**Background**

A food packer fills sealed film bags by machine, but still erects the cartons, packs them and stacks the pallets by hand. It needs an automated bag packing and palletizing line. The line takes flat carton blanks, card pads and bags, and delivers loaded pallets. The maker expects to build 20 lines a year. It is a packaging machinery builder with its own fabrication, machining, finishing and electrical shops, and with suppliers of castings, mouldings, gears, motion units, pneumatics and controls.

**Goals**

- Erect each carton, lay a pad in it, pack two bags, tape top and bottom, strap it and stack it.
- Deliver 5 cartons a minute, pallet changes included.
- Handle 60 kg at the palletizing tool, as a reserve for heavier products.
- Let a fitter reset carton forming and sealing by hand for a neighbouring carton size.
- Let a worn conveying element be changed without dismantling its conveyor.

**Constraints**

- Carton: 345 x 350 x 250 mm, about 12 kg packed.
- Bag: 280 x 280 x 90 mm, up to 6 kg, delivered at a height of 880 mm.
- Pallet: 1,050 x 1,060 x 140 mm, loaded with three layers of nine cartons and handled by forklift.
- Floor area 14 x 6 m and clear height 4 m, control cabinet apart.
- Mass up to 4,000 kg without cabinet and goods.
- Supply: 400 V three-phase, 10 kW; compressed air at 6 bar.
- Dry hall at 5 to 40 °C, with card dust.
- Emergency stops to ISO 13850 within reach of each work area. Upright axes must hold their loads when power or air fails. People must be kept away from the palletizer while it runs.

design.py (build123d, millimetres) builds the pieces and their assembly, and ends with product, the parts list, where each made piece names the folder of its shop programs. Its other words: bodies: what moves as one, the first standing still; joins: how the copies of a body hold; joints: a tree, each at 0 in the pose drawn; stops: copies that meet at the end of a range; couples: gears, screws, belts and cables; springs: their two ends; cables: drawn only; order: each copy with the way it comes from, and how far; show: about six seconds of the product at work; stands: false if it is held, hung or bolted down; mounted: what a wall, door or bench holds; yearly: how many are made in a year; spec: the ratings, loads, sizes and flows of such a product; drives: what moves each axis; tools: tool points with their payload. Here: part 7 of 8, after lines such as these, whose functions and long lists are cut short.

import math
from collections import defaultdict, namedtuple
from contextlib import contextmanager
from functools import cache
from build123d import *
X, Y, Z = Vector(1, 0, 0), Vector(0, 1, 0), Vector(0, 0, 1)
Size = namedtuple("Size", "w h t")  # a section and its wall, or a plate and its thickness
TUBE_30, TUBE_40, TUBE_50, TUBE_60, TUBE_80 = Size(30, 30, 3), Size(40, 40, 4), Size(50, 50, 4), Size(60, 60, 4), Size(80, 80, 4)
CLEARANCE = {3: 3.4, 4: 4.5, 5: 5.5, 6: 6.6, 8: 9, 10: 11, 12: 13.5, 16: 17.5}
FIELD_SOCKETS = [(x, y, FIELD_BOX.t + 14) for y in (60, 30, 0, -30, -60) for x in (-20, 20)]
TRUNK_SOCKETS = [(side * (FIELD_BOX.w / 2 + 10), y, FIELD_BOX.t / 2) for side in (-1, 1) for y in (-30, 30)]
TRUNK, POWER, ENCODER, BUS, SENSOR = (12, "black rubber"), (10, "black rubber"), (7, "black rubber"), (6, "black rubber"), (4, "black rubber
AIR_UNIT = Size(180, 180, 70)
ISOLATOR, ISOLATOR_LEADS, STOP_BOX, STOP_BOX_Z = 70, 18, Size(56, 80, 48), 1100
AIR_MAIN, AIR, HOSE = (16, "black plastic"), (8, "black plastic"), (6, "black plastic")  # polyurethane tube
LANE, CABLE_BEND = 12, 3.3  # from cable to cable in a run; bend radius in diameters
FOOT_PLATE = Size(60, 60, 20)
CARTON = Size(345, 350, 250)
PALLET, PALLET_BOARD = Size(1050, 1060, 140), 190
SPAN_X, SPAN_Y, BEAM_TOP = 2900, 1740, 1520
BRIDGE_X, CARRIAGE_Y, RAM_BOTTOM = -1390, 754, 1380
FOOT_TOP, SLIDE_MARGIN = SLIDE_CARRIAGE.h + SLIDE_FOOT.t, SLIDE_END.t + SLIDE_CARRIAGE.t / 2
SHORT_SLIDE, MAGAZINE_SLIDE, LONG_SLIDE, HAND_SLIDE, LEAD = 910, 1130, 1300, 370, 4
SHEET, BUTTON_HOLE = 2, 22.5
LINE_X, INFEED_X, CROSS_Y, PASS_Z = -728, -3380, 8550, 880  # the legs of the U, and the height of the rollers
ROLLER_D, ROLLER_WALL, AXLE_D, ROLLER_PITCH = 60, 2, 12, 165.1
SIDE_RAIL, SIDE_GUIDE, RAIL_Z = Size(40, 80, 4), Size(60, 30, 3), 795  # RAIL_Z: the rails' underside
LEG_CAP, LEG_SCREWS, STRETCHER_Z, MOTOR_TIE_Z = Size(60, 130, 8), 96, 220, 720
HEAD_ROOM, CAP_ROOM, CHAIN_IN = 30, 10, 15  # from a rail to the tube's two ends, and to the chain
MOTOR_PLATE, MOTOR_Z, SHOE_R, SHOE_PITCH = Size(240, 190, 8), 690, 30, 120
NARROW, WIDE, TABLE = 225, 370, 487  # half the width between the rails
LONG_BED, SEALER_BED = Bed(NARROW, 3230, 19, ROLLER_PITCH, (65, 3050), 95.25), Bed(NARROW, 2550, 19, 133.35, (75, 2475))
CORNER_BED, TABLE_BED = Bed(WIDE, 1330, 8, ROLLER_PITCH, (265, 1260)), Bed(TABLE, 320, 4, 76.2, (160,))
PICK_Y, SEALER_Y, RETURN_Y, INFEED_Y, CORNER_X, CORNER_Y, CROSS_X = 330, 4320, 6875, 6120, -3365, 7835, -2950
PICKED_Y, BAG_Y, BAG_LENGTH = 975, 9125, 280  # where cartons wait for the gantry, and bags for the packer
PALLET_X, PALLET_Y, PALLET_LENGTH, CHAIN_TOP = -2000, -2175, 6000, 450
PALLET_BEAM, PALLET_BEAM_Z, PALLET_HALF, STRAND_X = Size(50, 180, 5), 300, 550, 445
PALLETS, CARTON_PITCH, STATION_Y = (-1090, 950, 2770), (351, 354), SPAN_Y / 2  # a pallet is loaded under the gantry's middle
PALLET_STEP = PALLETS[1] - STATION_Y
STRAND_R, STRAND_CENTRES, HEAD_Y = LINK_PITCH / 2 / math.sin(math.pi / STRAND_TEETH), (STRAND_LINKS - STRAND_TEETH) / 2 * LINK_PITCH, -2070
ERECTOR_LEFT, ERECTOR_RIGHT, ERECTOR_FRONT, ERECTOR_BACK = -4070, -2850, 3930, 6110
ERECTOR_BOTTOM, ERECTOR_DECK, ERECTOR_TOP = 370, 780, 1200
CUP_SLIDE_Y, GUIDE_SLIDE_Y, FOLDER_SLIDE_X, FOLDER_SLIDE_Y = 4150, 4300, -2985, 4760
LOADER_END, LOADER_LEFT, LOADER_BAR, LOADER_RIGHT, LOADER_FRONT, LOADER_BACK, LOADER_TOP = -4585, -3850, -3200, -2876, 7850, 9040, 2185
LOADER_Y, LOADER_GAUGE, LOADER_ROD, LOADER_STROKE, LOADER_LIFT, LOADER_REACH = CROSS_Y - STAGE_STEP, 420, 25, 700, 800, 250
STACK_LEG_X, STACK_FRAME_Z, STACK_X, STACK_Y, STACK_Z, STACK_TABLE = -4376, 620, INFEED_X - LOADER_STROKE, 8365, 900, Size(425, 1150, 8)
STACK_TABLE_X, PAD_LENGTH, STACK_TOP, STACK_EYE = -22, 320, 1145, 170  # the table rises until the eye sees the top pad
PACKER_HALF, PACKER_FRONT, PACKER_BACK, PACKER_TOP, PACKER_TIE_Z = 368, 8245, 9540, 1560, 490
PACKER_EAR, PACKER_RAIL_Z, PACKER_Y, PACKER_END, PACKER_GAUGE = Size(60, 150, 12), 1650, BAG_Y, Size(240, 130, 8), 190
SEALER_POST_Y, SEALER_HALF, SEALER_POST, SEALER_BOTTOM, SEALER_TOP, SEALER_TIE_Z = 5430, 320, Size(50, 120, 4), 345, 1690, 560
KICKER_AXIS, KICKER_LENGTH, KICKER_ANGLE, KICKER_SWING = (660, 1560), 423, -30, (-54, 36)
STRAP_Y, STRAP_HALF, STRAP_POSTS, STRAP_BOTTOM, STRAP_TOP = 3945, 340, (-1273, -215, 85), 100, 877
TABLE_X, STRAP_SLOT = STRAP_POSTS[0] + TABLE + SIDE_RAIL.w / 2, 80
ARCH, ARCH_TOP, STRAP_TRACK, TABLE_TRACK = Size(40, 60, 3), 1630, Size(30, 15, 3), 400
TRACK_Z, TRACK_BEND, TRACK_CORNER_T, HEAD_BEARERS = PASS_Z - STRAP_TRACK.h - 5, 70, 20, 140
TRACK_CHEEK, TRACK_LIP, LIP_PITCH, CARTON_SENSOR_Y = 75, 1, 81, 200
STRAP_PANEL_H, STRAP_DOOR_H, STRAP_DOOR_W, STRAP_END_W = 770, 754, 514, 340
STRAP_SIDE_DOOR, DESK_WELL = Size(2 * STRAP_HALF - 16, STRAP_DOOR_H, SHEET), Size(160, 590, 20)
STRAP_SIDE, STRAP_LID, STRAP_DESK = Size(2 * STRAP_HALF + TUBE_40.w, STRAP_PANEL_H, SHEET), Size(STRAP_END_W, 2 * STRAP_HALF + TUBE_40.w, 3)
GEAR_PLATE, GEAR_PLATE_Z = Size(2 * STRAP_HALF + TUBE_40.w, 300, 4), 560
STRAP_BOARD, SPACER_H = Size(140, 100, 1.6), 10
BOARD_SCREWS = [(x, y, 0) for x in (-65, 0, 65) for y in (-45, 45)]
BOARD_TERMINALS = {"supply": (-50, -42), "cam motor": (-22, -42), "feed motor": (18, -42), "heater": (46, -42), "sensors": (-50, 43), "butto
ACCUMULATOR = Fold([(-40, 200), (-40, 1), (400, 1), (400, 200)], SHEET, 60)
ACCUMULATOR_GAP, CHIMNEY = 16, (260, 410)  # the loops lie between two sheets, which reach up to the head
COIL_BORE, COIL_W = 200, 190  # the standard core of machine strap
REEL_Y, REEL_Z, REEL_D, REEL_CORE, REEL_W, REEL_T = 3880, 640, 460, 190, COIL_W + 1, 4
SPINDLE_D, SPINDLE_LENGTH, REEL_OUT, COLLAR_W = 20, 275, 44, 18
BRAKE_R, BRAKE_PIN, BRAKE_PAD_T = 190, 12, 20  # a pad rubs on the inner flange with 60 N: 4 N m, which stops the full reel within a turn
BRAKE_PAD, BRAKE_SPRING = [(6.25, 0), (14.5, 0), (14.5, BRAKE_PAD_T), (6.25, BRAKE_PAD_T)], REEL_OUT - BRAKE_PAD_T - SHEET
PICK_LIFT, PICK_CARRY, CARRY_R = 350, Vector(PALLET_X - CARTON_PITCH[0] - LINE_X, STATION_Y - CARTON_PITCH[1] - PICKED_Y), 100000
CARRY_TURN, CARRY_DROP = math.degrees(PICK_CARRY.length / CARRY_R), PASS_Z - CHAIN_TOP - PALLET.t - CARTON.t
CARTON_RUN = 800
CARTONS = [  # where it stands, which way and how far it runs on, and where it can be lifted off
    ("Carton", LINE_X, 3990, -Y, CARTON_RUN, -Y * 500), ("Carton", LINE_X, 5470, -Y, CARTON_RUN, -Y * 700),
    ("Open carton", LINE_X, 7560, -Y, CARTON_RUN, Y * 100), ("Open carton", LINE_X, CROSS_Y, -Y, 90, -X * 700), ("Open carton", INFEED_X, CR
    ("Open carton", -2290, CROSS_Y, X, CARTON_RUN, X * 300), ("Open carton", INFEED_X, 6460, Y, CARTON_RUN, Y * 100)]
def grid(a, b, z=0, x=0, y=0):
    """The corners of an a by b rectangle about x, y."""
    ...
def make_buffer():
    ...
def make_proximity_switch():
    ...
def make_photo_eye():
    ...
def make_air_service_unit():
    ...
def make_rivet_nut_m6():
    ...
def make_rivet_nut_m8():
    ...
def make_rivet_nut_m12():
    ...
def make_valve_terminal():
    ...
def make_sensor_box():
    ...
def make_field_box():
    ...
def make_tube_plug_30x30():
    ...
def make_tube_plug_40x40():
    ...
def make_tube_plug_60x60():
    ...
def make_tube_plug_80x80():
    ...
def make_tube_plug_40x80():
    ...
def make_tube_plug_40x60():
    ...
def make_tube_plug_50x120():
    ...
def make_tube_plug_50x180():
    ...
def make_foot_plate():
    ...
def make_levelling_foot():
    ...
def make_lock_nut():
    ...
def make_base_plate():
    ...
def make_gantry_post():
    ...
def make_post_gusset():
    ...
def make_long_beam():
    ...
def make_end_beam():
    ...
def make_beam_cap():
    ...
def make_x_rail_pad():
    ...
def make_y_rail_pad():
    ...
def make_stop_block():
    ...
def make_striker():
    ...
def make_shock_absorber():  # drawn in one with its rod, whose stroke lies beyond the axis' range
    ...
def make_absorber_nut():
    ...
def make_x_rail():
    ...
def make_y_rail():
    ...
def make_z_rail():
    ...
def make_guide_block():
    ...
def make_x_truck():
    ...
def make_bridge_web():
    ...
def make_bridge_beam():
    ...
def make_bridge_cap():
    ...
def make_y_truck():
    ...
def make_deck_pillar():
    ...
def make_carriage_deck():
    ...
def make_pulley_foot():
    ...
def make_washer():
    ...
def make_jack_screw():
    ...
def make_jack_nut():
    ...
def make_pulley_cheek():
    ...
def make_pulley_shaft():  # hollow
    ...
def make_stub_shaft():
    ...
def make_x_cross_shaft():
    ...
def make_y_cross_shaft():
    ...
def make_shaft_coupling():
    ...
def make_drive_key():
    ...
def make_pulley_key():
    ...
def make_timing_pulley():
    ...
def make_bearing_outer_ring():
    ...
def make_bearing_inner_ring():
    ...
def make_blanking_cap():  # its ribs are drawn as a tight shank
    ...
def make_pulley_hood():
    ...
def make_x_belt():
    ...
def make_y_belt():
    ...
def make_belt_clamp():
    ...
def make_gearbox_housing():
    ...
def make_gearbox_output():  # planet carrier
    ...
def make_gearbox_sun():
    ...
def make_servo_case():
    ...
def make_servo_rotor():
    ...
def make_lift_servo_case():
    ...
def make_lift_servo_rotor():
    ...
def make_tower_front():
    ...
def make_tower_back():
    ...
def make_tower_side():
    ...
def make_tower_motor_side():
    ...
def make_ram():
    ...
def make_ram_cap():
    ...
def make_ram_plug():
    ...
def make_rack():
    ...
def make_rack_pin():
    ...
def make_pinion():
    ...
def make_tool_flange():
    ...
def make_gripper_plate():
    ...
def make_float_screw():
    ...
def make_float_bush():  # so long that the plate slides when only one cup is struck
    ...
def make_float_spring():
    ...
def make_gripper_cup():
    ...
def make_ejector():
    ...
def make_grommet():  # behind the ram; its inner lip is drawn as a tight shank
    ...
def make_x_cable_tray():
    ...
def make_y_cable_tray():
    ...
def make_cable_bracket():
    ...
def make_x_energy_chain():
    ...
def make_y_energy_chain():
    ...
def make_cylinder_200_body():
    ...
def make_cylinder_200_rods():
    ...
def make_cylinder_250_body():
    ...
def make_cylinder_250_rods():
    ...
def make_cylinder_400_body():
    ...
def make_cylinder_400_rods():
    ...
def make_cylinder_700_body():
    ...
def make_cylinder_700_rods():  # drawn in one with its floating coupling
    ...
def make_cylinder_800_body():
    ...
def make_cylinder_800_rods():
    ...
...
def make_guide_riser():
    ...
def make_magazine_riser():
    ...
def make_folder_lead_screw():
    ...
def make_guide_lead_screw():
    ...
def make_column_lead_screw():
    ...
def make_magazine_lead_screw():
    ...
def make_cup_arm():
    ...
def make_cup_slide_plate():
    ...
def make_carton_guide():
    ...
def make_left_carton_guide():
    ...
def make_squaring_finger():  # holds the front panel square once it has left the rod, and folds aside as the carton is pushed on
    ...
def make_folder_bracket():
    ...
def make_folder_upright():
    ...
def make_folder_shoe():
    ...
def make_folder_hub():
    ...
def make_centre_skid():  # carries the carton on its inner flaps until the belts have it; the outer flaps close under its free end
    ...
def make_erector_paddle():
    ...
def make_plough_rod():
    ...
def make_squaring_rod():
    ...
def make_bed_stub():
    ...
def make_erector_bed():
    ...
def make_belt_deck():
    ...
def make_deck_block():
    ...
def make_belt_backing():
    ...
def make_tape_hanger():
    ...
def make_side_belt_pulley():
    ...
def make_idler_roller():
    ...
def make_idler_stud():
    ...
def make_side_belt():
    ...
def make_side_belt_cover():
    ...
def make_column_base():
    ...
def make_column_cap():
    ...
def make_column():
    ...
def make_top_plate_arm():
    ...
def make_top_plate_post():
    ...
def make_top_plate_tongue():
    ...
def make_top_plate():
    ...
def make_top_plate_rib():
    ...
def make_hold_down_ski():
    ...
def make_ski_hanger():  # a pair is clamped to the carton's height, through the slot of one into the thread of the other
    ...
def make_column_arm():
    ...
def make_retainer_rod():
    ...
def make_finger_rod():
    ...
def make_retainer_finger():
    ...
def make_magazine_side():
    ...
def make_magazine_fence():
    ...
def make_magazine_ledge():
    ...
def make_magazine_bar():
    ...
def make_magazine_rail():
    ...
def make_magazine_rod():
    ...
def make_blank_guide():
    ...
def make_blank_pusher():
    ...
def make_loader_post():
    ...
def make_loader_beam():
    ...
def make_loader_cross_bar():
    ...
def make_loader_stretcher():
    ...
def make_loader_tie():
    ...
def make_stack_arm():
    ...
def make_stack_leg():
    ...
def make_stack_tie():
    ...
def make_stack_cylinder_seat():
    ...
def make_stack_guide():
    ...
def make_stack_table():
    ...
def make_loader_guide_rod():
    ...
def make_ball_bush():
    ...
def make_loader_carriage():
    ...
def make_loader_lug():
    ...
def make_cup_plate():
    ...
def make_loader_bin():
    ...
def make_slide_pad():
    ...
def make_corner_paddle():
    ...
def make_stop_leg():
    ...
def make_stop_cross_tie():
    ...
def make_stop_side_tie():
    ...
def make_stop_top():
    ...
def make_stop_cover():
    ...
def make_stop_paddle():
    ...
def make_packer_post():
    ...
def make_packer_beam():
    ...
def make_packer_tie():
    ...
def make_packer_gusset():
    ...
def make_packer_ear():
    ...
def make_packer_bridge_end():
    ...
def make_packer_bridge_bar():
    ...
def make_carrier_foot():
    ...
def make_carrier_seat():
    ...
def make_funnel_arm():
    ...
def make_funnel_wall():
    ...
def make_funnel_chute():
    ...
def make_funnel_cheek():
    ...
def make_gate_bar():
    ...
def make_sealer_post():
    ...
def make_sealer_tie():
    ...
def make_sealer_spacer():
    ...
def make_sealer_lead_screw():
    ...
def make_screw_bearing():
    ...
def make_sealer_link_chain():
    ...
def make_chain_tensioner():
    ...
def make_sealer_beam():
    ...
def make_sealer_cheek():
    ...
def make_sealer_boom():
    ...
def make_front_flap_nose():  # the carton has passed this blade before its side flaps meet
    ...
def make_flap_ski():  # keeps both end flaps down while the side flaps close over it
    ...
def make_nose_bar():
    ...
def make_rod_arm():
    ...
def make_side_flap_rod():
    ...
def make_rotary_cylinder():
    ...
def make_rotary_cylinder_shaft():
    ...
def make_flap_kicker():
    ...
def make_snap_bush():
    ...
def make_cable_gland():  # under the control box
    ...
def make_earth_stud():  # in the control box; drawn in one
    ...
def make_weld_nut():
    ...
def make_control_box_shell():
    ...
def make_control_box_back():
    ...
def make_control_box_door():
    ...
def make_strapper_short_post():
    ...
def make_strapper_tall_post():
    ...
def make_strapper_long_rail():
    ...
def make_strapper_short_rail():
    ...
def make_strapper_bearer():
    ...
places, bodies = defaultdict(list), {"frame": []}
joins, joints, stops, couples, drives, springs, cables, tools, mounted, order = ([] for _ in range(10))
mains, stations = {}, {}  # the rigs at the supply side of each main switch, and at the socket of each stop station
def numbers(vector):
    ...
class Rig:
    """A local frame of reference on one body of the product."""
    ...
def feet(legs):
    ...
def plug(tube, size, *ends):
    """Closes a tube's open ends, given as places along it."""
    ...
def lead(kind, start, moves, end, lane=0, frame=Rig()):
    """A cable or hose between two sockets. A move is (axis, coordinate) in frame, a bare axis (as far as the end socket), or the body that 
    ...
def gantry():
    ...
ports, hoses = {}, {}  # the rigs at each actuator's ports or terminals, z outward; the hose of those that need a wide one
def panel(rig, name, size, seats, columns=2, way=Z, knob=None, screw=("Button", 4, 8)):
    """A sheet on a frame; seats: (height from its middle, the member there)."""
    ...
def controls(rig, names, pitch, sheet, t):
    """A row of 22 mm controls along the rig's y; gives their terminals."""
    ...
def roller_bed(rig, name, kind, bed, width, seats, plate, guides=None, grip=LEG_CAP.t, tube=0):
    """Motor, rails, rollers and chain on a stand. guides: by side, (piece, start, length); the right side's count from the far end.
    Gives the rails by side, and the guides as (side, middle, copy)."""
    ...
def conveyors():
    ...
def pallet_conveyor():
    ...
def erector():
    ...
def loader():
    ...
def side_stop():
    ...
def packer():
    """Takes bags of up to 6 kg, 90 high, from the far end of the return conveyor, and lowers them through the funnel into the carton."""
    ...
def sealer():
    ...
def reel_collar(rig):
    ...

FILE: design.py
def strapper():
    rig, half, posts, rails, soles, plates = Rig()(0, STRAP_Y), TUBE_40.w / 2, {}, {}, [], {}
    left, middle, right = STRAP_POSTS
    low, deck, high, far = STRAP_BOTTOM + half, RAIL_Z - half, STRAP_TOP - half, 2 * TABLE_X - left
    halves = {side: rig(TABLE_X, STRAP_SLOT / 2 if side > 0 else -STRAP_SLOT / 2 - TABLE_BED.length) for side in (-1, 1)}
    for side in (-1, 1):
        y = side * STRAP_HALF
        for x in STRAP_POSTS:
            posts[x, side] = rig(x, y, STRAP_BOTTOM).put(f"Strapper {'short' if x == left else 'tall'} post")
            if x != middle:
                soles.append(rig(x, y).foot(posts[x, side], STRAP_BOTTOM - FOOT_PLATE.t))
        for a, b, name, levels in ((left, middle, "long", (low, deck)), (middle, right, "short", (low, high))):
            for z in levels:
                rails[name, side, z] = rig(a + half, y, z, X).put(f"Strapper {name} rail", side * X, weld=[posts[a, side], posts[b, side]])
        plates[side] = rig(TABLE_X - TABLE + HEAD_ROOM, side * (STRAP_HALF - half - MOTOR_PLATE.w / 2), MOTOR_TIE_Z, X).put("Motor plate", Y, weld=rails["long", side, deck])
    for x, z in ((left, low), (middle, low), (right, low), (left, deck), (middle, high), (right, high)):
        rails[x, z] = rig(x, half - STRAP_HALF, z, Y).put("Strapper bearer", -Y, weld=[posts[x, -1], posts[x, 1]])
    for x, z in ((far, deck), (TABLE_X - HEAD_BEARERS, deck), (TABLE_X + HEAD_BEARERS, deck), (TABLE_X - 300, low)):
        rails[x, z] = rig(x, half - STRAP_HALF, z, Y).put("Strapper bearer", -Y, weld=[rails["long", side, z] for side in (-1, 1)])
    arch = rig(left - ARCH.w / 2, 0, ARCH_TOP - ARCH.w / 2, X, Z).put("Arch top")
    lintel = rig(TABLE_X - TABLE + STRAP_TRACK.h, 0, ARCH_TOP - ARCH.w, X, -Y).put("Top strap track", X, weld=arch)
    lips = [(rig(TABLE_X, 0, ARCH_TOP - ARCH.w, X, -Y), 2 * (TABLE - TRACK_CHEEK), lintel)]
    for x, inward in ((left, 1), (far, -1)):
        leg = rig(x, 0, RAIL_Z).put("Arch leg", Y, weld=[rails[x, deck], arch])
        face, bearer = rig(x + inward * ARCH.w / 2), TABLE_X - inward * HEAD_BEARERS
        riser = face(0, 0, PASS_Z + 5, Z, -inward * Y).put("Upright strap track", X, weld=leg)
        sill = face(0, 0, TRACK_Z, inward * X, inward * Y).put("Table strap track", X, weld=[leg, rig(bearer, 0, RAIL_Z).put("Track prop", weld=rails[bearer, deck])])
        for z, up, track in ((TRACK_Z, 1, sill), (ARCH_TOP - ARCH.w, -1, lintel)):
            face(inward * STRAP_TRACK.t, 0, z + up * STRAP_TRACK.t, -inward * up * Y, inward * X)(0, 0, -TRACK_CORNER_T / 2).put("Track corner", X + Y, weld=[riser, track])
            for out in (-1, 1):
                face(0, 0, z, -inward * up * Y, inward * X)(0, 0, out * (STRAP_TRACK.w + SHEET) / 2 - SHEET / 2).put("Track cheek", out * Z * 20, weld=[riser, track])
        lips.append((face(0, 0, (ARCH_TOP - ARCH.w + TRACK_Z) / 2, Z, -inward * Y), ARCH_TOP - ARCH.w - TRACK_Z - 2 * TRACK_CHEEK, riser))
        lips.append((face(inward * (TABLE_TRACK + TRACK_CHEEK) / 2, 0, TRACK_Z, inward * X, inward * Y), TABLE_TRACK - TRACK_CHEEK, sill))
    hub = Rig()(left - half, REEL_Y, REEL_Z, -X)
    upright = Rig()(left, REEL_Y, low + half).put("Reel upright", -X, weld=[rails[left, low], rails[left, deck]])
    hub.drill(upright, SPINDLE_D, TUBE_40.w)
    hub(0, 0, -TUBE_40.w).put("Reel spindle", weld=upright)
    brake = hub(0, BRAKE_R)
    brake.drill(upright, BRAKE_PIN, TUBE_40.w)
    brake(0, 0, -TUBE_40.w).put("Brake pin", weld=upright)
    feet(soles)
    plug(arch, ARCH, 0, 2 * TABLE + SIDE_RAIL.w + ARCH.w)
    for spot, length, track in lips:
        count = length // LIP_PITCH
        for row in (spot, spot(up=-Z, across=-X)):
            row.step([row(0, 0, (k - (count - 1) / 2) * LIP_PITCH).lay("Track lip", glue=track) for k in range(count)], X * 20)

    # Head, accumulator and roller tables
    unit = rig(TABLE_X, 0, deck - half).put("Strapping head", [-Z * 130, -Y * 500])
    for x in (TABLE_X - HEAD_BEARERS, TABLE_X + HEAD_BEARERS):
        rig(x, 0, deck - half).screws(8, 20, grid(0, 110), TUBE_40.t, rails[x, deck], unit, tube=TUBE_40.h)
    tray = rig(TABLE_X - 300, 0, low + half)
    bin_rig = tray(-130, 0, 0, -Y)
    with bin_rig.group("accumulator", Z * 500):
        trough = bin_rig(0, 0, -ACCUMULATOR.width / 2).put("Strap accumulator")
        for z in (ACCUMULATOR_GAP / 2, -ACCUMULATOR_GAP / 2 - SHEET):
            bin_rig(0, 0, z).put("Accumulator side", Y * 250, weld=trough)
    for spot in grid(0, 40):
        tray.screws(4, 8, [spot], SHEET, trough, rails[TABLE_X - 300, low], "Button")
    # A sensor looks up between two rollers: 25 after the carton's back has passed it, the tables have stopped and the head starts
    sensor = rig(TABLE_X + HEAD_BEARERS, CARTON_SENSOR_Y, RAIL_Z, Z, Y).switch(rails[TABLE_X + HEAD_BEARERS, deck])
    for side, table in halves.items():
        roller_bed(table, f"{'near' if side < 0 else 'far'} table", "Table", TABLE_BED, "Table", {-1: [rails[left, deck]], 1: [rails[far, deck]]}, plates[side], {1: []}, TUBE_40.t, TUBE_40.h)

    # Electrics
    wall = rig(middle + half, 0, GEAR_PLATE_Z, X)
    gear = wall.put("Gear plate", X * 800)
    for side in (-1, 1):
        wall.screws(4, 8, grid(0, GEAR_PLATE.h - 60, x=side * STRAP_HALF), GEAR_PLATE.t, gear, posts[middle, side], "Button")
    wall(-160, 0, GEAR_PLATE.t).screws(4, 8, grid(236, 0), 2, wall(-160, 0, GEAR_PLATE.t).put("Power supply"), gear, "Button")
    seat = wall(100, 0, GEAR_PLATE.t)
    spacers = [seat(*p).stud("Board spacer", 3, 6, gear) for p in BOARD_SCREWS]
    board = seat(0, 0, SPACER_H).put("Strapper board")
    for p, spacer in zip(BOARD_SCREWS, spacers):
        seat(0, 0, SPACER_H).screws(3, 6, [p], STRAP_BOARD.t, board, spacer)
    sockets = wall(260, 0, GEAR_PLATE.t).field_box(gear)
    # Each cable is drawn whole into its terminal block, where only its cores go
    terminal = {name: seat(x, y, SPACER_H + STRAP_BOARD.t) for name, (x, y) in BOARD_TERMINALS.items()}
    below = (Z, GEAR_PLATE_Z - GEAR_PLATE.h / 2 - 50)
    lead(POWER, sockets[8], [below, Y, Z], wall(-240, -40, GEAR_PLATE.t + 50))
    lead(SENSOR, sensor, [(X, TABLE_X + HEAD_BEARERS + 60), (Z, below[1] - 15), (X, middle + 160), Z, Y], sockets[5])
    lead(BUS, wall(-70, -40, GEAR_PLATE.t + 50), [Y], terminal["supply"])
    for k, (name, x) in enumerate((("cam motor", 160), ("feed motor", 130), ("heater", 100), ("sensors", 70))):
        lead(BUS, terminal[name], [below, (X, middle - 80), Z, Y], rig(TABLE_X + x, 0, deck - half - 200, -Z), 8 * k)
    for k, name in enumerate(("near", "far")):
        lead(POWER, *ports[f"{name} table drive"], [(Z, below[1] - 30), X, Y], sockets[6 + k], LANE * (k + 1))
    top = rig((middle + right) / 2, 0, STRAP_TOP)
    with top.group("strapper desk"):
        bottom, spots = top(0, 0, -DESK_WELL.t), grid(STRAP_DESK.w - 24, STRAP_DESK.h - 24)
        lid, well, desk = top.put("Strapper lid"), bottom.put("Desk well", -Z), bottom(0, 0, -STRAP_DESK.t).put("Strapper desk", -Z)
        top.screws(4, 8, spots, STRAP_LID.t, lid, well, "Button")
        bottom(up=-Z).screws(5, 12, grid(STRAP_DESK.w - 24, STRAP_DESK.h - 200), STRAP_DESK.t, desk, well, "Button")
        buttons = controls(bottom, ("Main switch", *["Push button"] * 6, "Stop button"), 70, desk, STRAP_DESK.t)
    mains["strapper"] = buttons[0](ISOLATOR_LEADS)
    lead(TRUNK, buttons[0](-ISOLATOR_LEADS), [(X, middle + 200), (Y, STRAP_Y + 140), Z, Y], sockets[0])
    for k, (button, end) in enumerate(zip(buttons[1:], (*[terminal["buttons"](2.5 * pin) for pin in range(6)], sockets[1])), 1):
        lead(SENSOR, button, [(Z, GEAR_PLATE_Z + 150), Y, Z], end, 5 * k)
    for x in (middle, right):
        rig(x, 0, STRAP_TOP).screws(4, 8, grid(0, 560), STRAP_LID.t, lid, rails[x, high], "Button")

    # Doors and panels
    z = STRAP_TOP - 2 - STRAP_PANEL_H / 2
    for side in (-1, 1):
        for k in range(2):
            face = rig((left + middle) / 2 - half + (k - 0.5) * (STRAP_DOOR_W + 8), side * (STRAP_HALF + half), z, side * Y, -side * X)
            panel(face, "Strapper door", Size(STRAP_DOOR_W, STRAP_PANEL_H, SHEET), [(h - z, rails["long", side, h]) for h in (low, deck)], knob=STRAP_DOOR_W / 2 - 95)
        panel(rig((middle + right) / 2, side * (STRAP_HALF + half), z, side * Y, -side * X), "Strapper end panel", Size(STRAP_END_W, STRAP_PANEL_H, SHEET), [(h - z, rails["short", side, h]) for h in (low, high)])
    face = rig(right + half, 0, z, X)
    panel(face, "Strapper side door", STRAP_SIDE_DOOR, [(h - z, rails[right, h]) for h in (low, high)], knob=STRAP_HALF - 70)
    sheet = panel(rig(left - half, 0, z, -X, -Y), "Reel side panel", STRAP_SIDE, [(h - z, rails[left, h]) for h in (low, deck)], way=Z * (SPINDLE_LENGTH + 10))

    # Strap reel: its outer flange comes off for a new coil, and the strap runs in through a bush below it
    way = rig(left - half - SHEET, 0, REEL_Z - REEL_D / 2 - 40, -X)
    way.drill(sheet, 40, SHEET)
    way.put("Snap bush", Z * 20, snap=sheet)
    hub(0, 0, SHEET).drill(sheet, 24, SHEET)
    brake(0, 0, SHEET).drill(sheet, CLEARANCE[BRAKE_PIN], SHEET)
    brake(0, 0, SHEET).put("Brake spring")
    pad = brake(0, 0, SHEET + BRAKE_SPRING).put("Brake pad")
    reel = hub(0, 0, REEL_OUT).joint("strap reel", "hinge", holds_by=[pad, "Reel flange-1"])
    reel_collar(hub(0, 0, REEL_OUT - 4.3 - COLLAR_W))
    with reel.group("reel", Z * 300):
        core = reel(0, 0, REEL_T).put("Reel core")
        inner, face = reel(0, 0, REEL_T, -Z).put("Reel flange", weld=core), reel(0, 0, REEL_W + 2 * REEL_T)
        spots = grid(120, 0)
        ties = [reel(x, y, REEL_T).put("Reel tie", Z * 200, weld=inner) for x, y, _ in spots]
        reel(up=-Z).put("Reel bush", press=inner)
        reel(0, (COIL_BORE - REEL_CORE) / 2 - 0.02, REEL_T).put("Strap coil", Z * 200)
        outer = face(0, 0, -REEL_T).put("Reel flange")
        face.put("Reel bush", press=outer)
        face.drill(outer, CLEARANCE[8], REEL_T, spots)
        for (x, y, _), tie in zip(spots, ties):
            face(x, y, -REEL_T).drill(tie, 8, 12, tapped=True)
            face(x, y).put("Door knob", Z * 15)
    reel_collar(hub(0, 0, REEL_OUT + REEL_W + 2 * REEL_T + 4))  # it takes the brake's thrust


def trunk():
    """The supply runs from box to box under the conveyors, with a spur to each main switch, stop station and valve terminal, and the air main from terminal to terminal"""
    def sides(name):
        """A box's four trunk sockets, then those on its face."""
        return [[Rig(place)(*p, X * math.copysign(1, p[0])) for p in TRUNK_SOCKETS] + [Rig(place)(*p) for p in FIELD_SOCKETS[2:]] for place in places[name]]
    post, pick, back, corner, cross, infeed, pallets, former, taper, bander = sides("Field box")
    low, floor, left, clear = (Z, STRETCHER_Z + 50), (Z, 60), (X, LINE_X - NARROW + 20), (Y, PICK_Y + LONG_BED.legs[1] + 110)
    for start, moves, end in (
            (post[2], [(X, -SPAN_X - 190), Z, X], pallets[1]), (pallets[0], [(Z, STRETCHER_Z - 50), X, Y], pick[0]),
            (pick[3], [(X, LINE_X - 120), floor, (Y, RETURN_Y - 150), low, X, Y], back[2]),
            (back[3], [(X, LINE_X - NARROW + 10), (Y, PACKER_BACK + 150), (Z, STRETCHER_Z + 65), Y, X], cross[2]), (cross[0], [low, X, Y], corner[0]),
            (corner[1], [(Y, CROSS_Y + 350), (Z, STRETCHER_Z + 65), Y, X], infeed[2]), (infeed[0], [low, Y, X], former[0]),
            (pick[4], [(X, LINE_X + 120), clear, floor, Y, X], mains["strapper"]), (pick[5], [(X, LINE_X + 90), clear, floor, Y, (Z, SEALER_TIE_Z - 90), X], mains["sealer"])):
        lead(TRUNK, start, moves, end)
    lead(BUS, pick[2], [floor, Y, X], bander[4])
    lead(BUS, bander[5], [floor, left, (Y, SEALER_Y + 120), (Z, SEALER_TIE_Z - 45), Y], taper[1])
    for name, moves, end in (
            ("gantry", [(Z, 160), (X, LINE_X + 150), (Y, PICK_Y + 2900), Z, Y], pick[6]),
            ("pallets", [(Z, 160), (Y, 250), (X, PALLET_X - PALLET_HALF - 90), Y, X], pallets[5]),
            ("erector", [(Z, ERECTOR_BOTTOM - 20), (Y, CUP_SLIDE_Y), (X, ERECTOR_RIGHT - 230), Y, Z], former[6]),
            ("loader", [(Z, STACK_FRAME_Z + 60), (Y, LOADER_BACK - 80), (X, LOADER_LEFT + 20), Z, (X, CORNER_X - 200), Y], corner[6]),
            ("packer", [(Y, PACKER_BACK + 90), (Z, 400), (X, LINE_X), Y], back[7])):
        lead(SENSOR, stations[name], moves, end)
    spurs = ((former[1], [], 0), (corner[3], [X, Z], 2), (cross[1], [X, Y], 0), (back[1], [X, Y], 2), (taper[0], [Y, X], 2))
    for (start, moves, k), valves in zip(spurs, sides("Valve terminal")):
        lead(BUS, start, moves, valves[k])
    erecting, loading, stopping, packing, sealing = sides("Valve terminal")
    supply = Rig(places["Air service unit"][0])(-AIR_UNIT.w / 2, 0, AIR_UNIT.t / 2, -X)
    for start, moves, end in (
            (supply, [(Z, PALLET_BEAM_Z - 90), (X, PALLET_X - PALLET_HALF - 70), Y, X], erecting[1]),
            (erecting[2], [(X, ERECTOR_RIGHT - 300), (Z, 40), (Y, LOADER_BACK + 200), X, Y], loading[3]),
            (loading[0], [Y, (Z, 40), X], stopping[3]), (stopping[1], [(Z, 40), (Y, PACKER_BACK - 115), X], packing[0]),
            (packing[1], [(Y, PACKER_BACK - 250), (Z, 40), Y], sealing[3])):
        lead(AIR_MAIN, start, moves, end)


def work_in_hand():
    floor = Rig()
    for k, y in enumerate(PALLETS):
        spot = floor(PALLET_X, y, CHAIN_TOP).joint(f"pallet {k + 1}", "slide", -Y, (0, PALLET_STEP), loose=True)
        with spot.group(spot.body, -Y * (y - PALLET_Y + PALLET.h) if k == 0 else Y * (PALLETS[-1] + 100 - y)):
            pallet = spot.put("Pallet")
            for i in (-1, 0, 1) if y != PALLETS[-1] else ():
                spot.step([spot(i * CARTON_PITCH[0], j * CARTON_PITCH[1], PALLET.t).lay("Carton", rests=pallet) for j in (-1, 0, 1)])
    for k, (name, x, y, flow, run, way_in) in enumerate(CARTONS):
        floor(x, y, PASS_Z).joint(f"carton {k + 1}", "slide", flow, (0, run), loose=True).put(name, [way_in, Z * 600])
    along = PICK_CARRY.normalized()
    centre = Vector(LINE_X, PICKED_Y) + PICK_CARRY / 2 + Z.cross(along) * CARRY_R
    picked = floor(*centre).joint("picked carton", "turn-slide", about=numbers((along * CARRY_DROP + Z * PICK_CARRY.length).normalized()), loose=True, range={"slide": [0, PICK_LIFT], "turn": [0, CARRY_TURN]}, after={"picked carton.slide": PICK_LIFT})
    floor(LINE_X, PICKED_Y, PASS_Z).on(picked.body).put("Carton")


def work_cycle():
    """The gantry takes a carton to the pallet, while the conveyors run and the stations make their strokes."""
    grip = PASS_Z + CARTON.t - tools[0]["at"][2]
    strokes = [
        (1.4, {"bridge": LINE_X - BRIDGE_X, "carriage": PICKED_Y - CARRIAGE_Y, "lift": 300, "loader traverse": LOADER_STROKE, "stack lift": STACK_TOP - STACK_Z - 10, "erector pusher": -250, "blank feed": -300, "packer reach": 400}),
        (1.2, {"lift": grip, "loader lift": LOADER_LIFT, "erector cups": 2 * SLIDE_MARGIN - SHORT_SLIDE, "packer reach": 0, "packer lift": -200, "flap kicker": KICKER_SWING[0], "strap reel": 180}),
        (1.2, {"lift": grip + PICK_LIFT, "picked carton.slide": PICK_LIFT, "loader lift": 0, "erector cups": 0, "packer traverse": CROSS_Y - PACKER_Y, "flap kicker": KICKER_SWING[1]}),
        (1.4, {"bridge": LINE_X - BRIDGE_X + PICK_CARRY.X, "carriage": PICKED_Y - CARRIAGE_Y + PICK_CARRY.Y, "picked carton.turn": CARRY_TURN, "loader traverse": 0, "flap folder": 90, "front flap folder": -90, "packer lift": 0, "packer reach": 400}),
        (0.6, {"lift": grip - CARRY_DROP, "picked carton.slide": 0, "erector pusher": 250, "packer lift": -200, "packer reach": 0, "loader lift": 400}),
        (0.8, {"lift": 300, "carriage": 250, "bridge": -300, "erector pusher": 910, "loader lift": LOADER_LIFT, "loader reach": LOADER_REACH, "gate": 250, "side stop": 400}),
    ]
    show, clock, cycle = [], 0, sum(seconds for seconds, _ in strokes)
    for seconds, move in strokes:
        clock += seconds
        share, index = min(clock / cycle, 1), min(clock / 2.6, 1) * PALLET_STEP
        move |= {f"carton {k}": share * run for k, (_, _, y, _, run, way_in) in enumerate(CARTONS, 1) if run == CARTON_RUN}
        move |= {f"{name} drive": math.degrees(way * share * CARTON_RUN / (ROLLER_D / 2)) for way, names in ((1, ("infeed", "cross", "return")), (-1, ("sealer", "far table", "near table", "pick"))) for name in names}
        move |= {"pallet drive": math.degrees(index / STRAND_R), **{f"pallet {k + 1}": index for k in range(len(PALLETS))}}
        show.append({"move": move, "seconds": seconds})
    return show


gantry()
conveyors()
pallet_conveyor()
erector()
loader()
side_stop()
packer()
for machine in (sealer, strapper):
    with Rig().group(machine.__name__):
        machine()
trunk()
work_in_hand()

if __name__ == "__main__":
    assembly = Compound(children=[
        *[place * make_buffer() for place in places["Buffer"]],  # Buffer
        *[place * make_proximity_switch() for place in places["Proximity switch"]],  # Proximity switch
        *[place * make_photo_eye() for place in places["Photo eye"]],  # Photo eye
        *[place * make_air_service_unit() for place in places["Air service unit"]],  # Air service unit
        *[place * make_rivet_nut_m6() for place in places["Rivet nut M6"]],  # Rivet nut M6
        *[place * make_rivet_nut_m8() for place in places["Rivet nut M8"]],  # Rivet nut M8
        *[place * make_rivet_nut_m12() for place in places["Rivet nut M12"]],  # Rivet nut M12
        *[place * make_valve_terminal() for place in places["Valve terminal"]],  # Valve terminal
        *[place * make_sensor_box() for place in places["Sensor box"]],  # Sensor box
        *[place * make_field_box() for place in places["Field box"]],  # Field box
        *[place * make_tube_plug_30x30() for place in places["Tube plug 30x30"]],  # Tube plug 30x30
        *[place * make_tube_plug_40x40() for place in places["Tube plug 40x40"]],  # Tube plug 40x40
        *[place * make_tube_plug_60x60() for place in places["Tube plug 60x60"]],  # Tube plug 60x60
        *[place * make_tube_plug_80x80() for place in places["Tube plug 80x80"]],  # Tube plug 80x80
        *[place * make_tube_plug_40x80() for place in places["Tube plug 40x80"]],  # Tube plug 40x80
        *[place * make_tube_plug_40x60() for place in places["Tube plug 40x60"]],  # Tube plug 40x60
        *[place * make_tube_plug_50x120() for place in places["Tube plug 50x120"]],  # Tube plug 50x120
        *[place * make_tube_plug_50x180() for place in places["Tube plug 50x180"]],  # Tube plug 50x180
        *[place * make_foot_plate() for place in places["Foot plate"]],  # Foot plate
        *[place * make_levelling_foot() for place in places["Levelling foot"]],  # Levelling foot
        *[place * make_lock_nut() for place in places["Lock nut"]],  # Lock nut
        *[place * make_base_plate() for place in places["Base plate"]],  # Base plate
        *[place * make_gantry_post() for place in places["Gantry post"]],  # Gantry post
        *[place * make_post_gusset() for place in places["Post gusset"]],  # Post gusset
        *[place * make_long_beam() for place in places["Long beam"]],  # Long beam
        *[place * make_end_beam() for place in places["End beam"]],  # End beam
        *[place * make_beam_cap() for place in places["Beam cap"]],  # Beam cap
        *[place * make_x_rail_pad() for place in places["X rail pad"]],  # X rail pad
        *[place * make_y_rail_pad() for place in places["Y rail pad"]],  # Y rail pad
        *[place * make_stop_block() for place in places["Stop block"]],  # Stop block
        *[place * make_striker() for place in places["Striker"]],  # Striker
        *[place * make_shock_absorber() for place in places["Shock absorber"]],  # Shock absorber
        *[place * make_absorber_nut() for place in places["Absorber nut"]],  # Absorber nut
        *[place * make_x_rail() for place in places["X rail"]],  # X rail
        *[place * make_y_rail() for place in places["Y rail"]],  # Y rail
        *[place * make_z_rail() for place in places["Z rail"]],  # Z rail
        *[place * make_guide_block() for place in places["Guide block"]],  # Guide block
        *[place * make_x_truck() for place in places["X truck"]],  # X truck
        *[place * make_bridge_web() for place in places["Bridge web"]],  # Bridge web
        *[place * make_bridge_beam() for place in places["Bridge beam"]],  # Bridge beam
        *[place * make_bridge_cap() for place in places["Bridge cap"]],  # Bridge cap
        *[place * make_y_truck() for place in places["Y truck"]],  # Y truck
        *[place * make_deck_pillar() for place in places["Deck pillar"]],  # Deck pillar

        *[place * make_carriage_deck() for place in places["Carriage deck"]],  # Carriage deck
        *[place * make_pulley_foot() for place in places["Pulley foot"]],  # Pulley foot
        *[place * make_washer() for place in places["Washer"]],  # Washer
        *[place * make_jack_screw() for place in places["Jack screw"]],  # Jack screw
        *[place * make_jack_nut() for place in places["Jack nut"]],  # Jack nut
        *[place * make_pulley_cheek() for place in places["Pulley cheek"]],  # Pulley cheek
        *[place * make_pulley_shaft() for place in places["Pulley shaft"]],  # Pulley shaft
        *[place * make_stub_shaft() for place in places["Stub shaft"]],  # Stub shaft
        *[place * make_x_cross_shaft() for place in places["X cross shaft"]],  # X cross shaft
        *[place * make_y_cross_shaft() for place in places["Y cross shaft"]],  # Y cross shaft
        *[place * make_shaft_coupling() for place in places["Shaft coupling"]],  # Shaft coupling
        *[place * make_drive_key() for place in places["Drive key"]],  # Drive key
        *[place * make_pulley_key() for place in places["Pulley key"]],  # Pulley key
        *[place * make_timing_pulley() for place in places["Timing pulley"]],  # Timing pulley
        *[place * make_bearing_outer_ring() for place in places["Bearing outer ring"]],  # Bearing outer ring
        *[place * make_bearing_inner_ring() for place in places["Bearing inner ring"]],  # Bearing inner ring
        *[place * make_blanking_cap() for place in places["Blanking cap"]],  # Blanking cap
        *[place * make_pulley_hood() for place in places["Pulley hood"]],  # Pulley hood
        *[place * make_x_belt() for place in places["X belt"]],  # X belt
        *[place * make_y_belt() for place in places["Y belt"]],  # Y belt
        *[place * make_belt_clamp() for place in places["Belt clamp"]],  # Belt clamp
        *[place * make_gearbox_housing() for place in places["Gearbox housing"]],  # Gearbox housing
        *[place * make_gearbox_output() for place in places["Gearbox output"]],  # Gearbox output
        *[place * make_gearbox_sun() for place in places["Gearbox sun"]],  # Gearbox sun
        *[place * make_servo_case() for place in places["Servo case"]],  # Servo case
        *[place * make_servo_rotor() for place in places["Servo rotor"]],  # Servo rotor
        *[place * make_lift_servo_case() for place in places["Lift servo case"]],  # Lift servo case
        *[place * make_lift_servo_rotor() for place in places["Lift servo rotor"]],  # Lift servo rotor
        *[place * make_tower_front() for place in places["Tower front"]],  # Tower front
        *[place * make_tower_back() for place in places["Tower back"]],  # Tower back
        *[place * make_tower_side() for place in places["Tower side"]],  # Tower side
        *[place * make_tower_motor_side() for place in places["Tower motor side"]],  # Tower motor side
        *[place * make_ram() for place in places["Ram"]],  # Ram
        *[place * make_ram_cap() for place in places["Ram cap"]],  # Ram cap
        *[place * make_ram_plug() for place in places["Ram plug"]],  # Ram plug
        *[place * make_rack() for place in places["Rack"]],  # Rack
        *[place * make_rack_pin() for place in places["Rack pin"]],  # Rack pin
        *[place * make_pinion() for place in places["Pinion"]],  # Pinion
        *[place * make_tool_flange() for place in places["Tool flange"]],  # Tool flange
        *[place * make_gripper_plate() for place in places["Gripper plate"]],  # Gripper plate
        *[place * make_float_screw() for place in places["Float screw"]],  # Float screw
        *[place * make_float_bush() for place in places["Float bush"]],  # Float bush
        *[place * make_float_spring() for place in places["Float spring"]],  # Float spring
        *[place * make_gripper_cup() for place in places["Gripper cup"]],  # Gripper cup
        *[place * make_ejector() for place in places["Ejector"]],  # Ejector
        *[place * make_grommet() for place in places["Grommet"]],  # Grommet
        *[place * make_x_cable_tray() for place in places["X cable tray"]],  # X cable tray
        *[place * make_y_cable_tray() for place in places["Y cable tray"]],  # Y cable tray
        *[place * make_cable_bracket() for place in places["Cable bracket"]],  # Cable bracket
        *[place * make_x_energy_chain() for place in places["X energy chain"]],  # X energy chain
        *[place * make_y_energy_chain() for place in places["Y energy chain"]],  # Y energy chain
        *[place * make_cylinder_200_body() for place in places["Cylinder 200 body"]],  # Cylinder 200 body
        *[place * make_cylinder_200_rods() for place in places["Cylinder 200 rods"]],  # Cylinder 200 rods
        *[place * make_cylinder_250_body() for place in places["Cylinder 250 body"]],  # Cylinder 250 body
        *[place * make_cylinder_250_rods() for place in places["Cylinder 250 rods"]],  # Cylinder 250 rods
        *[place * make_cylinder_400_body() for place in places["Cylinder 400 body"]],  # Cylinder 400 body
        *[place * make_cylinder_400_rods() for place in places["Cylinder 400 rods"]],  # Cylinder 400 rods
        *[place * make_cylinder_700_body() for place in places["Cylinder 700 body"]],  # Cylinder 700 body
        *[place * make_cylinder_700_rods() for place in places["Cylinder 700 rods"]],  # Cylinder 700 rods
        *[place * make_cylinder_800_body() for place in places["Cylinder 800 body"]],  # Cylinder 800 body
        *[place * make_cylinder_800_rods() for place in places["Cylinder 800 rods"]],  # Cylinder 800 rods
        *[place * make_cylinder_seat() for place in places["Cylinder seat"]],  # Cylinder seat
        *[place * make_short_air_slide() for place in places["Short air slide"]],  # Short air slide
        *[place * make_magazine_air_slide() for place in places["Magazine air slide"]],  # Magazine air slide
        *[place * make_long_air_slide() for place in places["Long air slide"]],  # Long air slide
        *[place * make_packer_air_slide() for place in places["Packer air slide"]],  # Packer air slide
        *[place * make_air_slide_carriage() for place in places["Air slide carriage"]],  # Air slide carriage
        *[place * make_hand_slide() for place in places["Hand slide"]],  # Hand slide
        *[place * make_hand_slide_carriage() for place in places["Hand slide carriage"]],  # Hand slide carriage
        *[place * make_slide_foot() for place in places["Slide foot"]],  # Slide foot
        *[place * make_handwheel() for place in places["Handwheel"]],  # Handwheel
        *[place * make_gearmotor() for place in places["Gearmotor"]],  # Gearmotor
        *[place * make_gearmotor_shaft() for place in places["Gearmotor shaft"]],  # Gearmotor shaft
        *[place * make_chain_sprocket() for place in places["Chain sprocket"]],  # Chain sprocket
        *[place * make_stem_cup() for place in places["Stem cup"]],  # Stem cup
        *[place * make_tape_head() for place in places["Tape head"]],  # Tape head
        *[place * make_push_button() for place in places["Push button"]],  # Push button
        *[place * make_stop_button() for place in places["Stop button"]],  # Stop button
        *[place * make_stop_station() for place in places["Stop station"]],  # Stop station
        *[place * make_main_switch() for place in places["Main switch"]],  # Main switch
        *[place * make_isolator_block() for place in places["Isolator block"]],  # Isolator block
        *[place * make_button_nut() for place in places["Button nut"]],  # Button nut
        *[place * make_carton() for place in places["Carton"]],  # Carton
        *[place * make_open_carton() for place in places["Open carton"]],  # Open carton
        *[place * make_conveyor_leg() for place in places["Conveyor leg"]],  # Conveyor leg
        *[place * make_leg_cap() for place in places["Leg cap"]],  # Leg cap
        *[place * make_narrow_tie() for place in places["Narrow tie"]],  # Narrow tie
        *[place * make_wide_tie() for place in places["Wide tie"]],  # Wide tie
        *[place * make_long_stretcher() for place in places["Long stretcher"]],  # Long stretcher
        *[place * make_sealer_stretcher() for place in places["Sealer stretcher"]],  # Sealer stretcher
        *[place * make_short_stretcher() for place in places["Short stretcher"]],  # Short stretcher
        *[place * make_corner_stretcher() for place in places["Corner stretcher"]],  # Corner stretcher
        *[place * make_motor_plate() for place in places["Motor plate"]],  # Motor plate
        *[place * make_shoe_sleeve() for place in places["Shoe sleeve"]],  # Shoe sleeve
        *[place * make_strip_sleeve() for place in places["Strip sleeve"]],  # Strip sleeve
        *[place * make_chain_keeper() for place in places["Chain keeper"]],  # Chain keeper
        *[place * make_chain_guard() for place in places["Chain guard"]],  # Chain guard
        *[place * make_chain_guard_floor() for place in places["Chain guard floor"]],  # Chain guard floor
        *[place * make_centring_guide() for place in places["Centring guide"]],  # Centring guide
        *[place * make_bag_guide() for place in places["Bag guide"]],  # Bag guide
        *[place * make_transfer_stop() for place in places["Transfer stop"]],  # Transfer stop
        *[place * make_narrow_stop() for place in places["Narrow stop"]],  # Narrow stop
        *[place * make_wide_stop() for place in places["Wide stop"]],  # Wide stop
        *[place * make_transfer_base() for place in places["Transfer base"]],  # Transfer base
        *[place * make_transfer_belts() for place in places["Transfer belts"]],  # Transfer belts
        *[place * make_chain_shoe() for place in places["Chain shoe"]],  # Chain shoe
        *[place * make_long_side_rail() for place in places["Long side rail"]],  # Long side rail
        *[place * make_sealer_side_rail() for place in places["Sealer side rail"]],  # Sealer side rail
        *[place * make_cross_side_rail() for place in places["Cross side rail"]],  # Cross side rail
        *[place * make_infeed_side_rail() for place in places["Infeed side rail"]],  # Infeed side rail
        *[place * make_corner_side_rail() for place in places["Corner side rail"]],  # Corner side rail
        *[place * make_table_side_rail() for place in places["Table side rail"]],  # Table side rail
        *[place * make_long_guide() for place in places["Long guide"]],  # Long guide
        *[place * make_sealer_guide() for place in places["Sealer guide"]],  # Sealer guide
        *[place * make_cross_guide() for place in places["Cross guide"]],  # Cross guide
        *[place * make_infeed_guide() for place in places["Infeed guide"]],  # Infeed guide
        *[place * make_corner_guide() for place in places["Corner guide"]],  # Corner guide
        *[place * make_table_guide() for place in places["Table guide"]],  # Table guide
        *[place * make_near_return_guide() for place in places["Near return guide"]],  # Near return guide
        *[place * make_transfer_guide() for place in places["Transfer guide"]],  # Transfer guide
        *[place * make_narrow_roller() for place in places["Narrow roller"]],  # Narrow roller
        *[place * make_wide_roller() for place in places["Wide roller"]],  # Wide roller
        *[place * make_table_roller() for place in places["Table roller"]],  # Table roller
        *[place * make_narrow_axle() for place in places["Narrow axle"]],  # Narrow axle
        *[place * make_wide_axle() for place in places["Wide axle"]],  # Wide axle
        *[place * make_table_axle() for place in places["Table axle"]],  # Table axle
        *[place * make_axle_pin() for place in places["Axle pin"]],  # Axle pin
        *[place * make_roller_bearing_cap() for place in places["Roller bearing cap"]],  # Roller bearing cap
        *[place * make_roller_sprocket_head() for place in places["Roller sprocket head"]],  # Roller sprocket head
        *[place * make_long_chain() for place in places["Long chain"]],  # Long chain
        *[place * make_sealer_chain() for place in places["Sealer chain"]],  # Sealer chain
        *[place * make_cross_chain() for place in places["Cross chain"]],  # Cross chain
        *[place * make_infeed_chain() for place in places["Infeed chain"]],  # Infeed chain
        *[place * make_corner_chain() for place in places["Corner chain"]],  # Corner chain
        *[place * make_table_chain() for place in places["Table chain"]],  # Table chain
        *[place * make_pallet_beam() for place in places["Pallet beam"]],  # Pallet beam
        *[place * make_pallet_leg() for place in places["Pallet leg"]],  # Pallet leg
        *[place * make_pallet_leg_plate() for place in places["Pallet leg plate"]],  # Pallet leg plate
        *[place * make_pallet_tie() for place in places["Pallet tie"]],  # Pallet tie
        *[place * make_track_bracket() for place in places["Track bracket"]],  # Track bracket
        *[place * make_chain_track() for place in places["Chain track"]],  # Chain track
        *[place * make_wear_strip() for place in places["Wear strip"]],  # Wear strip
        *[place * make_return_hanger() for place in places["Return hanger"]],  # Return hanger
        *[place * make_pallet_motor_plate() for place in places["Pallet motor plate"]],  # Pallet motor plate
        *[place * make_head_shaft() for place in places["Head shaft"]],  # Head shaft
        *[place * make_tail_shaft() for place in places["Tail shaft"]],  # Tail shaft
        *[place * make_take_up_plate() for place in places["Take-up plate"]],  # Take-up plate
        *[place * make_take_up_lug() for place in places["Take-up lug"]],  # Take-up lug
        *[place * make_take_up_screw() for place in places["Take-up screw"]],  # Take-up screw
        *[place * make_flange_bearing_housing() for place in places["Flange bearing housing"]],  # Flange bearing housing
        *[place * make_flange_bearing_ring() for place in places["Flange bearing ring"]],  # Flange bearing ring
        *[place * make_strand_sprocket() for place in places["Strand sprocket"]],  # Strand sprocket
        *[place * make_drive_sprocket() for place in places["Drive sprocket"]],  # Drive sprocket
        *[place * make_cross_pin() for place in places["Cross pin"]],  # Cross pin
        *[place * make_pallet_chain() for place in places["Pallet chain"]],  # Pallet chain
        *[place * make_pallet_drive_chain() for place in places["Pallet drive chain"]],  # Pallet drive chain
        *[place * make_pallet_gearmotor() for place in places["Pallet gearmotor"]],  # Pallet gearmotor
        *[place * make_pallet_gearmotor_shaft() for place in places["Pallet gearmotor shaft"]],  # Pallet gearmotor shaft
        *[place * make_pallet() for place in places["Pallet"]],  # Pallet
        *[place * make_erector_post() for place in places["Erector post"]],  # Erector post
        *[place * make_erector_post_cap() for place in places["Erector post cap"]],  # Erector post cap
        *[place * make_erector_front_rail() for place in places["Erector front rail"]],  # Erector front rail
        *[place * make_erector_short_rail() for place in places["Erector short rail"]],  # Erector short rail
        *[place * make_erector_bearer() for place in places["Erector bearer"]],  # Erector bearer
        *[place * make_erector_long_rail() for place in places["Erector long rail"]],  # Erector long rail
        *[place * make_erector_stub() for place in places["Erector stub"]],  # Erector stub
        *[place * make_erector_leg() for place in places["Erector leg"]],  # Erector leg
        *[place * make_erector_sole() for place in places["Erector sole"]],  # Erector sole
        *[place * make_castor() for place in places["Castor"]],  # Castor
        *[place * make_left_front_panel() for place in places["Left front panel"]],  # Left front panel
        *[place * make_cover_strip() for place in places["Cover strip"]],  # Cover strip
        *[place * make_middle_front_panel() for place in places["Middle front panel"]],  # Middle front panel
        *[place * make_right_front_panel() for place in places["Right front panel"]],  # Right front panel
        *[place * make_near_side_panel() for place in places["Near side panel"]],  # Near side panel
        *[place * make_middle_side_panel() for place in places["Middle side panel"]],  # Middle side panel
        *[place * make_side_strip() for place in places["Side strip"]],  # Side strip
        *[place * make_lower_side_panel() for place in places["Lower side panel"]],  # Lower side panel
        *[place * make_upper_side_panel() for place in places["Upper side panel"]],  # Upper side panel
        *[place * make_skirt_panel() for place in places["Skirt panel"]],  # Skirt panel
        *[place * make_blank_stop() for place in places["Blank stop"]],  # Blank stop
        *[place * make_guard_post() for place in places["Guard post"]],  # Guard post
        *[place * make_guard_rail() for place in places["Guard rail"]],  # Guard rail
        *[place * make_guard_pane() for place in places["Guard pane"]],  # Guard pane
        *[place * make_guide_riser() for place in places["Guide riser"]],  # Guide riser
        *[place * make_magazine_riser() for place in places["Magazine riser"]],  # Magazine riser
        *[place * make_folder_lead_screw() for place in places["Folder lead screw"]],  # Folder lead screw
        *[place * make_guide_lead_screw() for place in places["Guide lead screw"]],  # Guide lead screw
        *[place * make_column_lead_screw() for place in places["Column lead screw"]],  # Column lead screw
        *[place * make_magazine_lead_screw() for place in places["Magazine lead screw"]],  # Magazine lead screw
        *[place * make_cup_arm() for place in places["Cup arm"]],  # Cup arm
        *[place * make_cup_slide_plate() for place in places["Cup slide plate"]],  # Cup slide plate
        *[place * make_carton_guide() for place in places["Carton guide"]],  # Carton guide
        *[place * make_left_carton_guide() for place in places["Left carton guide"]],  # Left carton guide
        *[place * make_squaring_finger() for place in places["Squaring finger"]],  # Squaring finger
        *[place * make_folder_bracket() for place in places["Folder bracket"]],  # Folder bracket
        *[place * make_folder_upright() for place in places["Folder upright"]],  # Folder upright
        *[place * make_folder_shoe() for place in places["Folder shoe"]],  # Folder shoe
        *[place * make_folder_hub() for place in places["Folder hub"]],  # Folder hub
        *[place * make_centre_skid() for place in places["Centre skid"]],  # Centre skid
        *[place * make_erector_paddle() for place in places["Erector paddle"]],  # Erector paddle
        *[place * make_plough_rod() for place in places["Plough rod"]],  # Plough rod
        *[place * make_squaring_rod() for place in places["Squaring rod"]],  # Squaring rod
        *[place * make_bed_stub() for place in places["Bed stub"]],  # Bed stub
        *[place * make_erector_bed() for place in places["Erector bed"]],  # Erector bed
        *[place * make_belt_deck() for place in places["Belt deck"]],  # Belt deck
        *[place * make_deck_block() for place in places["Deck block"]],  # Deck block
        *[place * make_belt_backing() for place in places["Belt backing"]],  # Belt backing
        *[place * make_tape_hanger() for place in places["Tape hanger"]],  # Tape hanger
        *[place * make_side_belt_pulley() for place in places["Side belt pulley"]],  # Side belt pulley
        *[place * make_idler_roller() for place in places["Idler roller"]],  # Idler roller
        *[place * make_idler_stud() for place in places["Idler stud"]],  # Idler stud
        *[place * make_side_belt() for place in places["Side belt"]],  # Side belt
        *[place * make_side_belt_cover() for place in places["Side belt cover"]],  # Side belt cover
        *[place * make_column_base() for place in places["Column base"]],  # Column base
        *[place * make_column_cap() for place in places["Column cap"]],  # Column cap
        *[place * make_column() for place in places["Column"]],  # Column
        *[place * make_top_plate_arm() for place in places["Top plate arm"]],  # Top plate arm
        *[place * make_top_plate_post() for place in places["Top plate post"]],  # Top plate post
        *[place * make_top_plate_tongue() for place in places["Top plate tongue"]],  # Top plate tongue
        *[place * make_top_plate() for place in places["Top plate"]],  # Top plate
        *[place * make_top_plate_rib() for place in places["Top plate rib"]],  # Top plate rib
        *[place * make_hold_down_ski() for place in places["Hold-down ski"]],  # Hold-down ski
        *[place * make_ski_hanger() for place in places["Ski hanger"]],  # Ski hanger
        *[place * make_column_arm() for place in places["Column arm"]],  # Column arm
        *[place * make_retainer_rod() for place in places["Retainer rod"]],  # Retainer rod
        *[place * make_finger_rod() for place in places["Finger rod"]],  # Finger rod
        *[place * make_retainer_finger() for place in places["Retainer finger"]],  # Retainer finger
        *[place * make_magazine_side() for place in places["Magazine side"]],  # Magazine side
        *[place * make_magazine_fence() for place in places["Magazine fence"]],  # Magazine fence
        *[place * make_magazine_ledge() for place in places["Magazine ledge"]],  # Magazine ledge
        *[place * make_magazine_bar() for place in places["Magazine bar"]],  # Magazine bar
        *[place * make_magazine_rail() for place in places["Magazine rail"]],  # Magazine rail
        *[place * make_magazine_rod() for place in places["Magazine rod"]],  # Magazine rod
        *[place * make_blank_guide() for place in places["Blank guide"]],  # Blank guide
        *[place * make_blank_pusher() for place in places["Blank pusher"]],  # Blank pusher
        *[place * make_loader_post() for place in places["Loader post"]],  # Loader post
        *[place * make_loader_beam() for place in places["Loader beam"]],  # Loader beam
        *[place * make_loader_cross_bar() for place in places["Loader cross bar"]],  # Loader cross bar
        *[place * make_loader_stretcher() for place in places["Loader stretcher"]],  # Loader stretcher
        *[place * make_loader_tie() for place in places["Loader tie"]],  # Loader tie
        *[place * make_stack_arm() for place in places["Stack arm"]],  # Stack arm
        *[place * make_stack_leg() for place in places["Stack leg"]],  # Stack leg
        *[place * make_stack_tie() for place in places["Stack tie"]],  # Stack tie
        *[place * make_stack_cylinder_seat() for place in places["Stack cylinder seat"]],  # Stack cylinder seat
        *[place * make_stack_guide() for place in places["Stack guide"]],  # Stack guide
        *[place * make_stack_table() for place in places["Stack table"]],  # Stack table
        *[place * make_loader_guide_rod() for place in places["Loader guide rod"]],  # Loader guide rod
        *[place * make_ball_bush() for place in places["Ball bush"]],  # Ball bush
        *[place * make_loader_carriage() for place in places["Loader carriage"]],  # Loader carriage
        *[place * make_loader_lug() for place in places["Loader lug"]],  # Loader lug
        *[place * make_cup_plate() for place in places["Cup plate"]],  # Cup plate
        *[place * make_loader_bin() for place in places["Loader bin"]],  # Loader bin
        *[place * make_slide_pad() for place in places["Slide pad"]],  # Slide pad
        *[place * make_corner_paddle() for place in places["Corner paddle"]],  # Corner paddle
        *[place * make_stop_leg() for place in places["Stop leg"]],  # Stop leg
        *[place * make_stop_cross_tie() for place in places["Stop cross tie"]],  # Stop cross tie
        *[place * make_stop_side_tie() for place in places["Stop side tie"]],  # Stop side tie
        *[place * make_stop_top() for place in places["Stop top"]],  # Stop top
        *[place * make_stop_cover() for place in places["Stop cover"]],  # Stop cover
        *[place * make_stop_paddle() for place in places["Stop paddle"]],  # Stop paddle
        *[place * make_packer_post() for place in places["Packer post"]],  # Packer post
        *[place * make_packer_beam() for place in places["Packer beam"]],  # Packer beam
        *[place * make_packer_tie() for place in places["Packer tie"]],  # Packer tie
        *[place * make_packer_gusset() for place in places["Packer gusset"]],  # Packer gusset
        *[place * make_packer_ear() for place in places["Packer ear"]],  # Packer ear
        *[place * make_packer_bridge_end() for place in places["Packer bridge end"]],  # Packer bridge end
        *[place * make_packer_bridge_bar() for place in places["Packer bridge bar"]],  # Packer bridge bar
        *[place * make_carrier_foot() for place in places["Carrier foot"]],  # Carrier foot
        *[place * make_carrier_seat() for place in places["Carrier seat"]],  # Carrier seat
        *[place * make_funnel_arm() for place in places["Funnel arm"]],  # Funnel arm
        *[place * make_funnel_wall() for place in places["Funnel wall"]],  # Funnel wall
        *[place * make_funnel_chute() for place in places["Funnel chute"]],  # Funnel chute
        *[place * make_funnel_cheek() for place in places["Funnel cheek"]],  # Funnel cheek
        *[place * make_gate_bar() for place in places["Gate bar"]],  # Gate bar
        *[place * make_sealer_post() for place in places["Sealer post"]],  # Sealer post
        *[place * make_sealer_tie() for place in places["Sealer tie"]],  # Sealer tie
        *[place * make_sealer_spacer() for place in places["Sealer spacer"]],  # Sealer spacer
        *[place * make_sealer_lead_screw() for place in places["Sealer lead screw"]],  # Sealer lead screw
        *[place * make_screw_bearing() for place in places["Screw bearing"]],  # Screw bearing
        *[place * make_sealer_link_chain() for place in places["Sealer link chain"]],  # Sealer link chain
        *[place * make_chain_tensioner() for place in places["Chain tensioner"]],  # Chain tensioner
        *[place * make_sealer_beam() for place in places["Sealer beam"]],  # Sealer beam
        *[place * make_sealer_cheek() for place in places["Sealer cheek"]],  # Sealer cheek
        *[place * make_sealer_boom() for place in places["Sealer boom"]],  # Sealer boom
        *[place * make_front_flap_nose() for place in places["Front flap nose"]],  # Front flap nose
        *[place * make_flap_ski() for place in places["Flap ski"]],  # Flap ski
        *[place * make_nose_bar() for place in places["Nose bar"]],  # Nose bar
        *[place * make_rod_arm() for place in places["Rod arm"]],  # Rod arm
        *[place * make_side_flap_rod() for place in places["Side flap rod"]],  # Side flap rod
        *[place * make_rotary_cylinder() for place in places["Rotary cylinder"]],  # Rotary cylinder
        *[place * make_rotary_cylinder_shaft() for place in places["Rotary cylinder shaft"]],  # Rotary cylinder shaft
        *[place * make_flap_kicker() for place in places["Flap kicker"]],  # Flap kicker
        *[place * make_snap_bush() for place in places["Snap bush"]],  # Snap bush
        *[place * make_cable_gland() for place in places["Cable gland"]],  # Cable gland
        *[place * make_earth_stud() for place in places["Earth stud"]],  # Earth stud
        *[place * make_weld_nut() for place in places["Weld nut"]],  # Weld nut
        *[place * make_control_box_shell() for place in places["Control box shell"]],  # Control box shell
        *[place * make_control_box_back() for place in places["Control box back"]],  # Control box back
        *[place * make_control_box_door() for place in places["Control box door"]],  # Control box door
        *[place * make_strapper_short_post() for place in places["Strapper short post"]],  # Strapper short post
        *[place * make_strapper_tall_post() for place in places["Strapper tall post"]],  # Strapper tall post
        *[place * make_strapper_long_rail() for place in places["Strapper long rail"]],  # Strapper long rail
        *[place * make_strapper_short_rail() for place in places["Strapper short rail"]],  # Strapper short rail
        *[place * make_strapper_bearer() for place in places["Strapper bearer"]],  # Strapper bearer
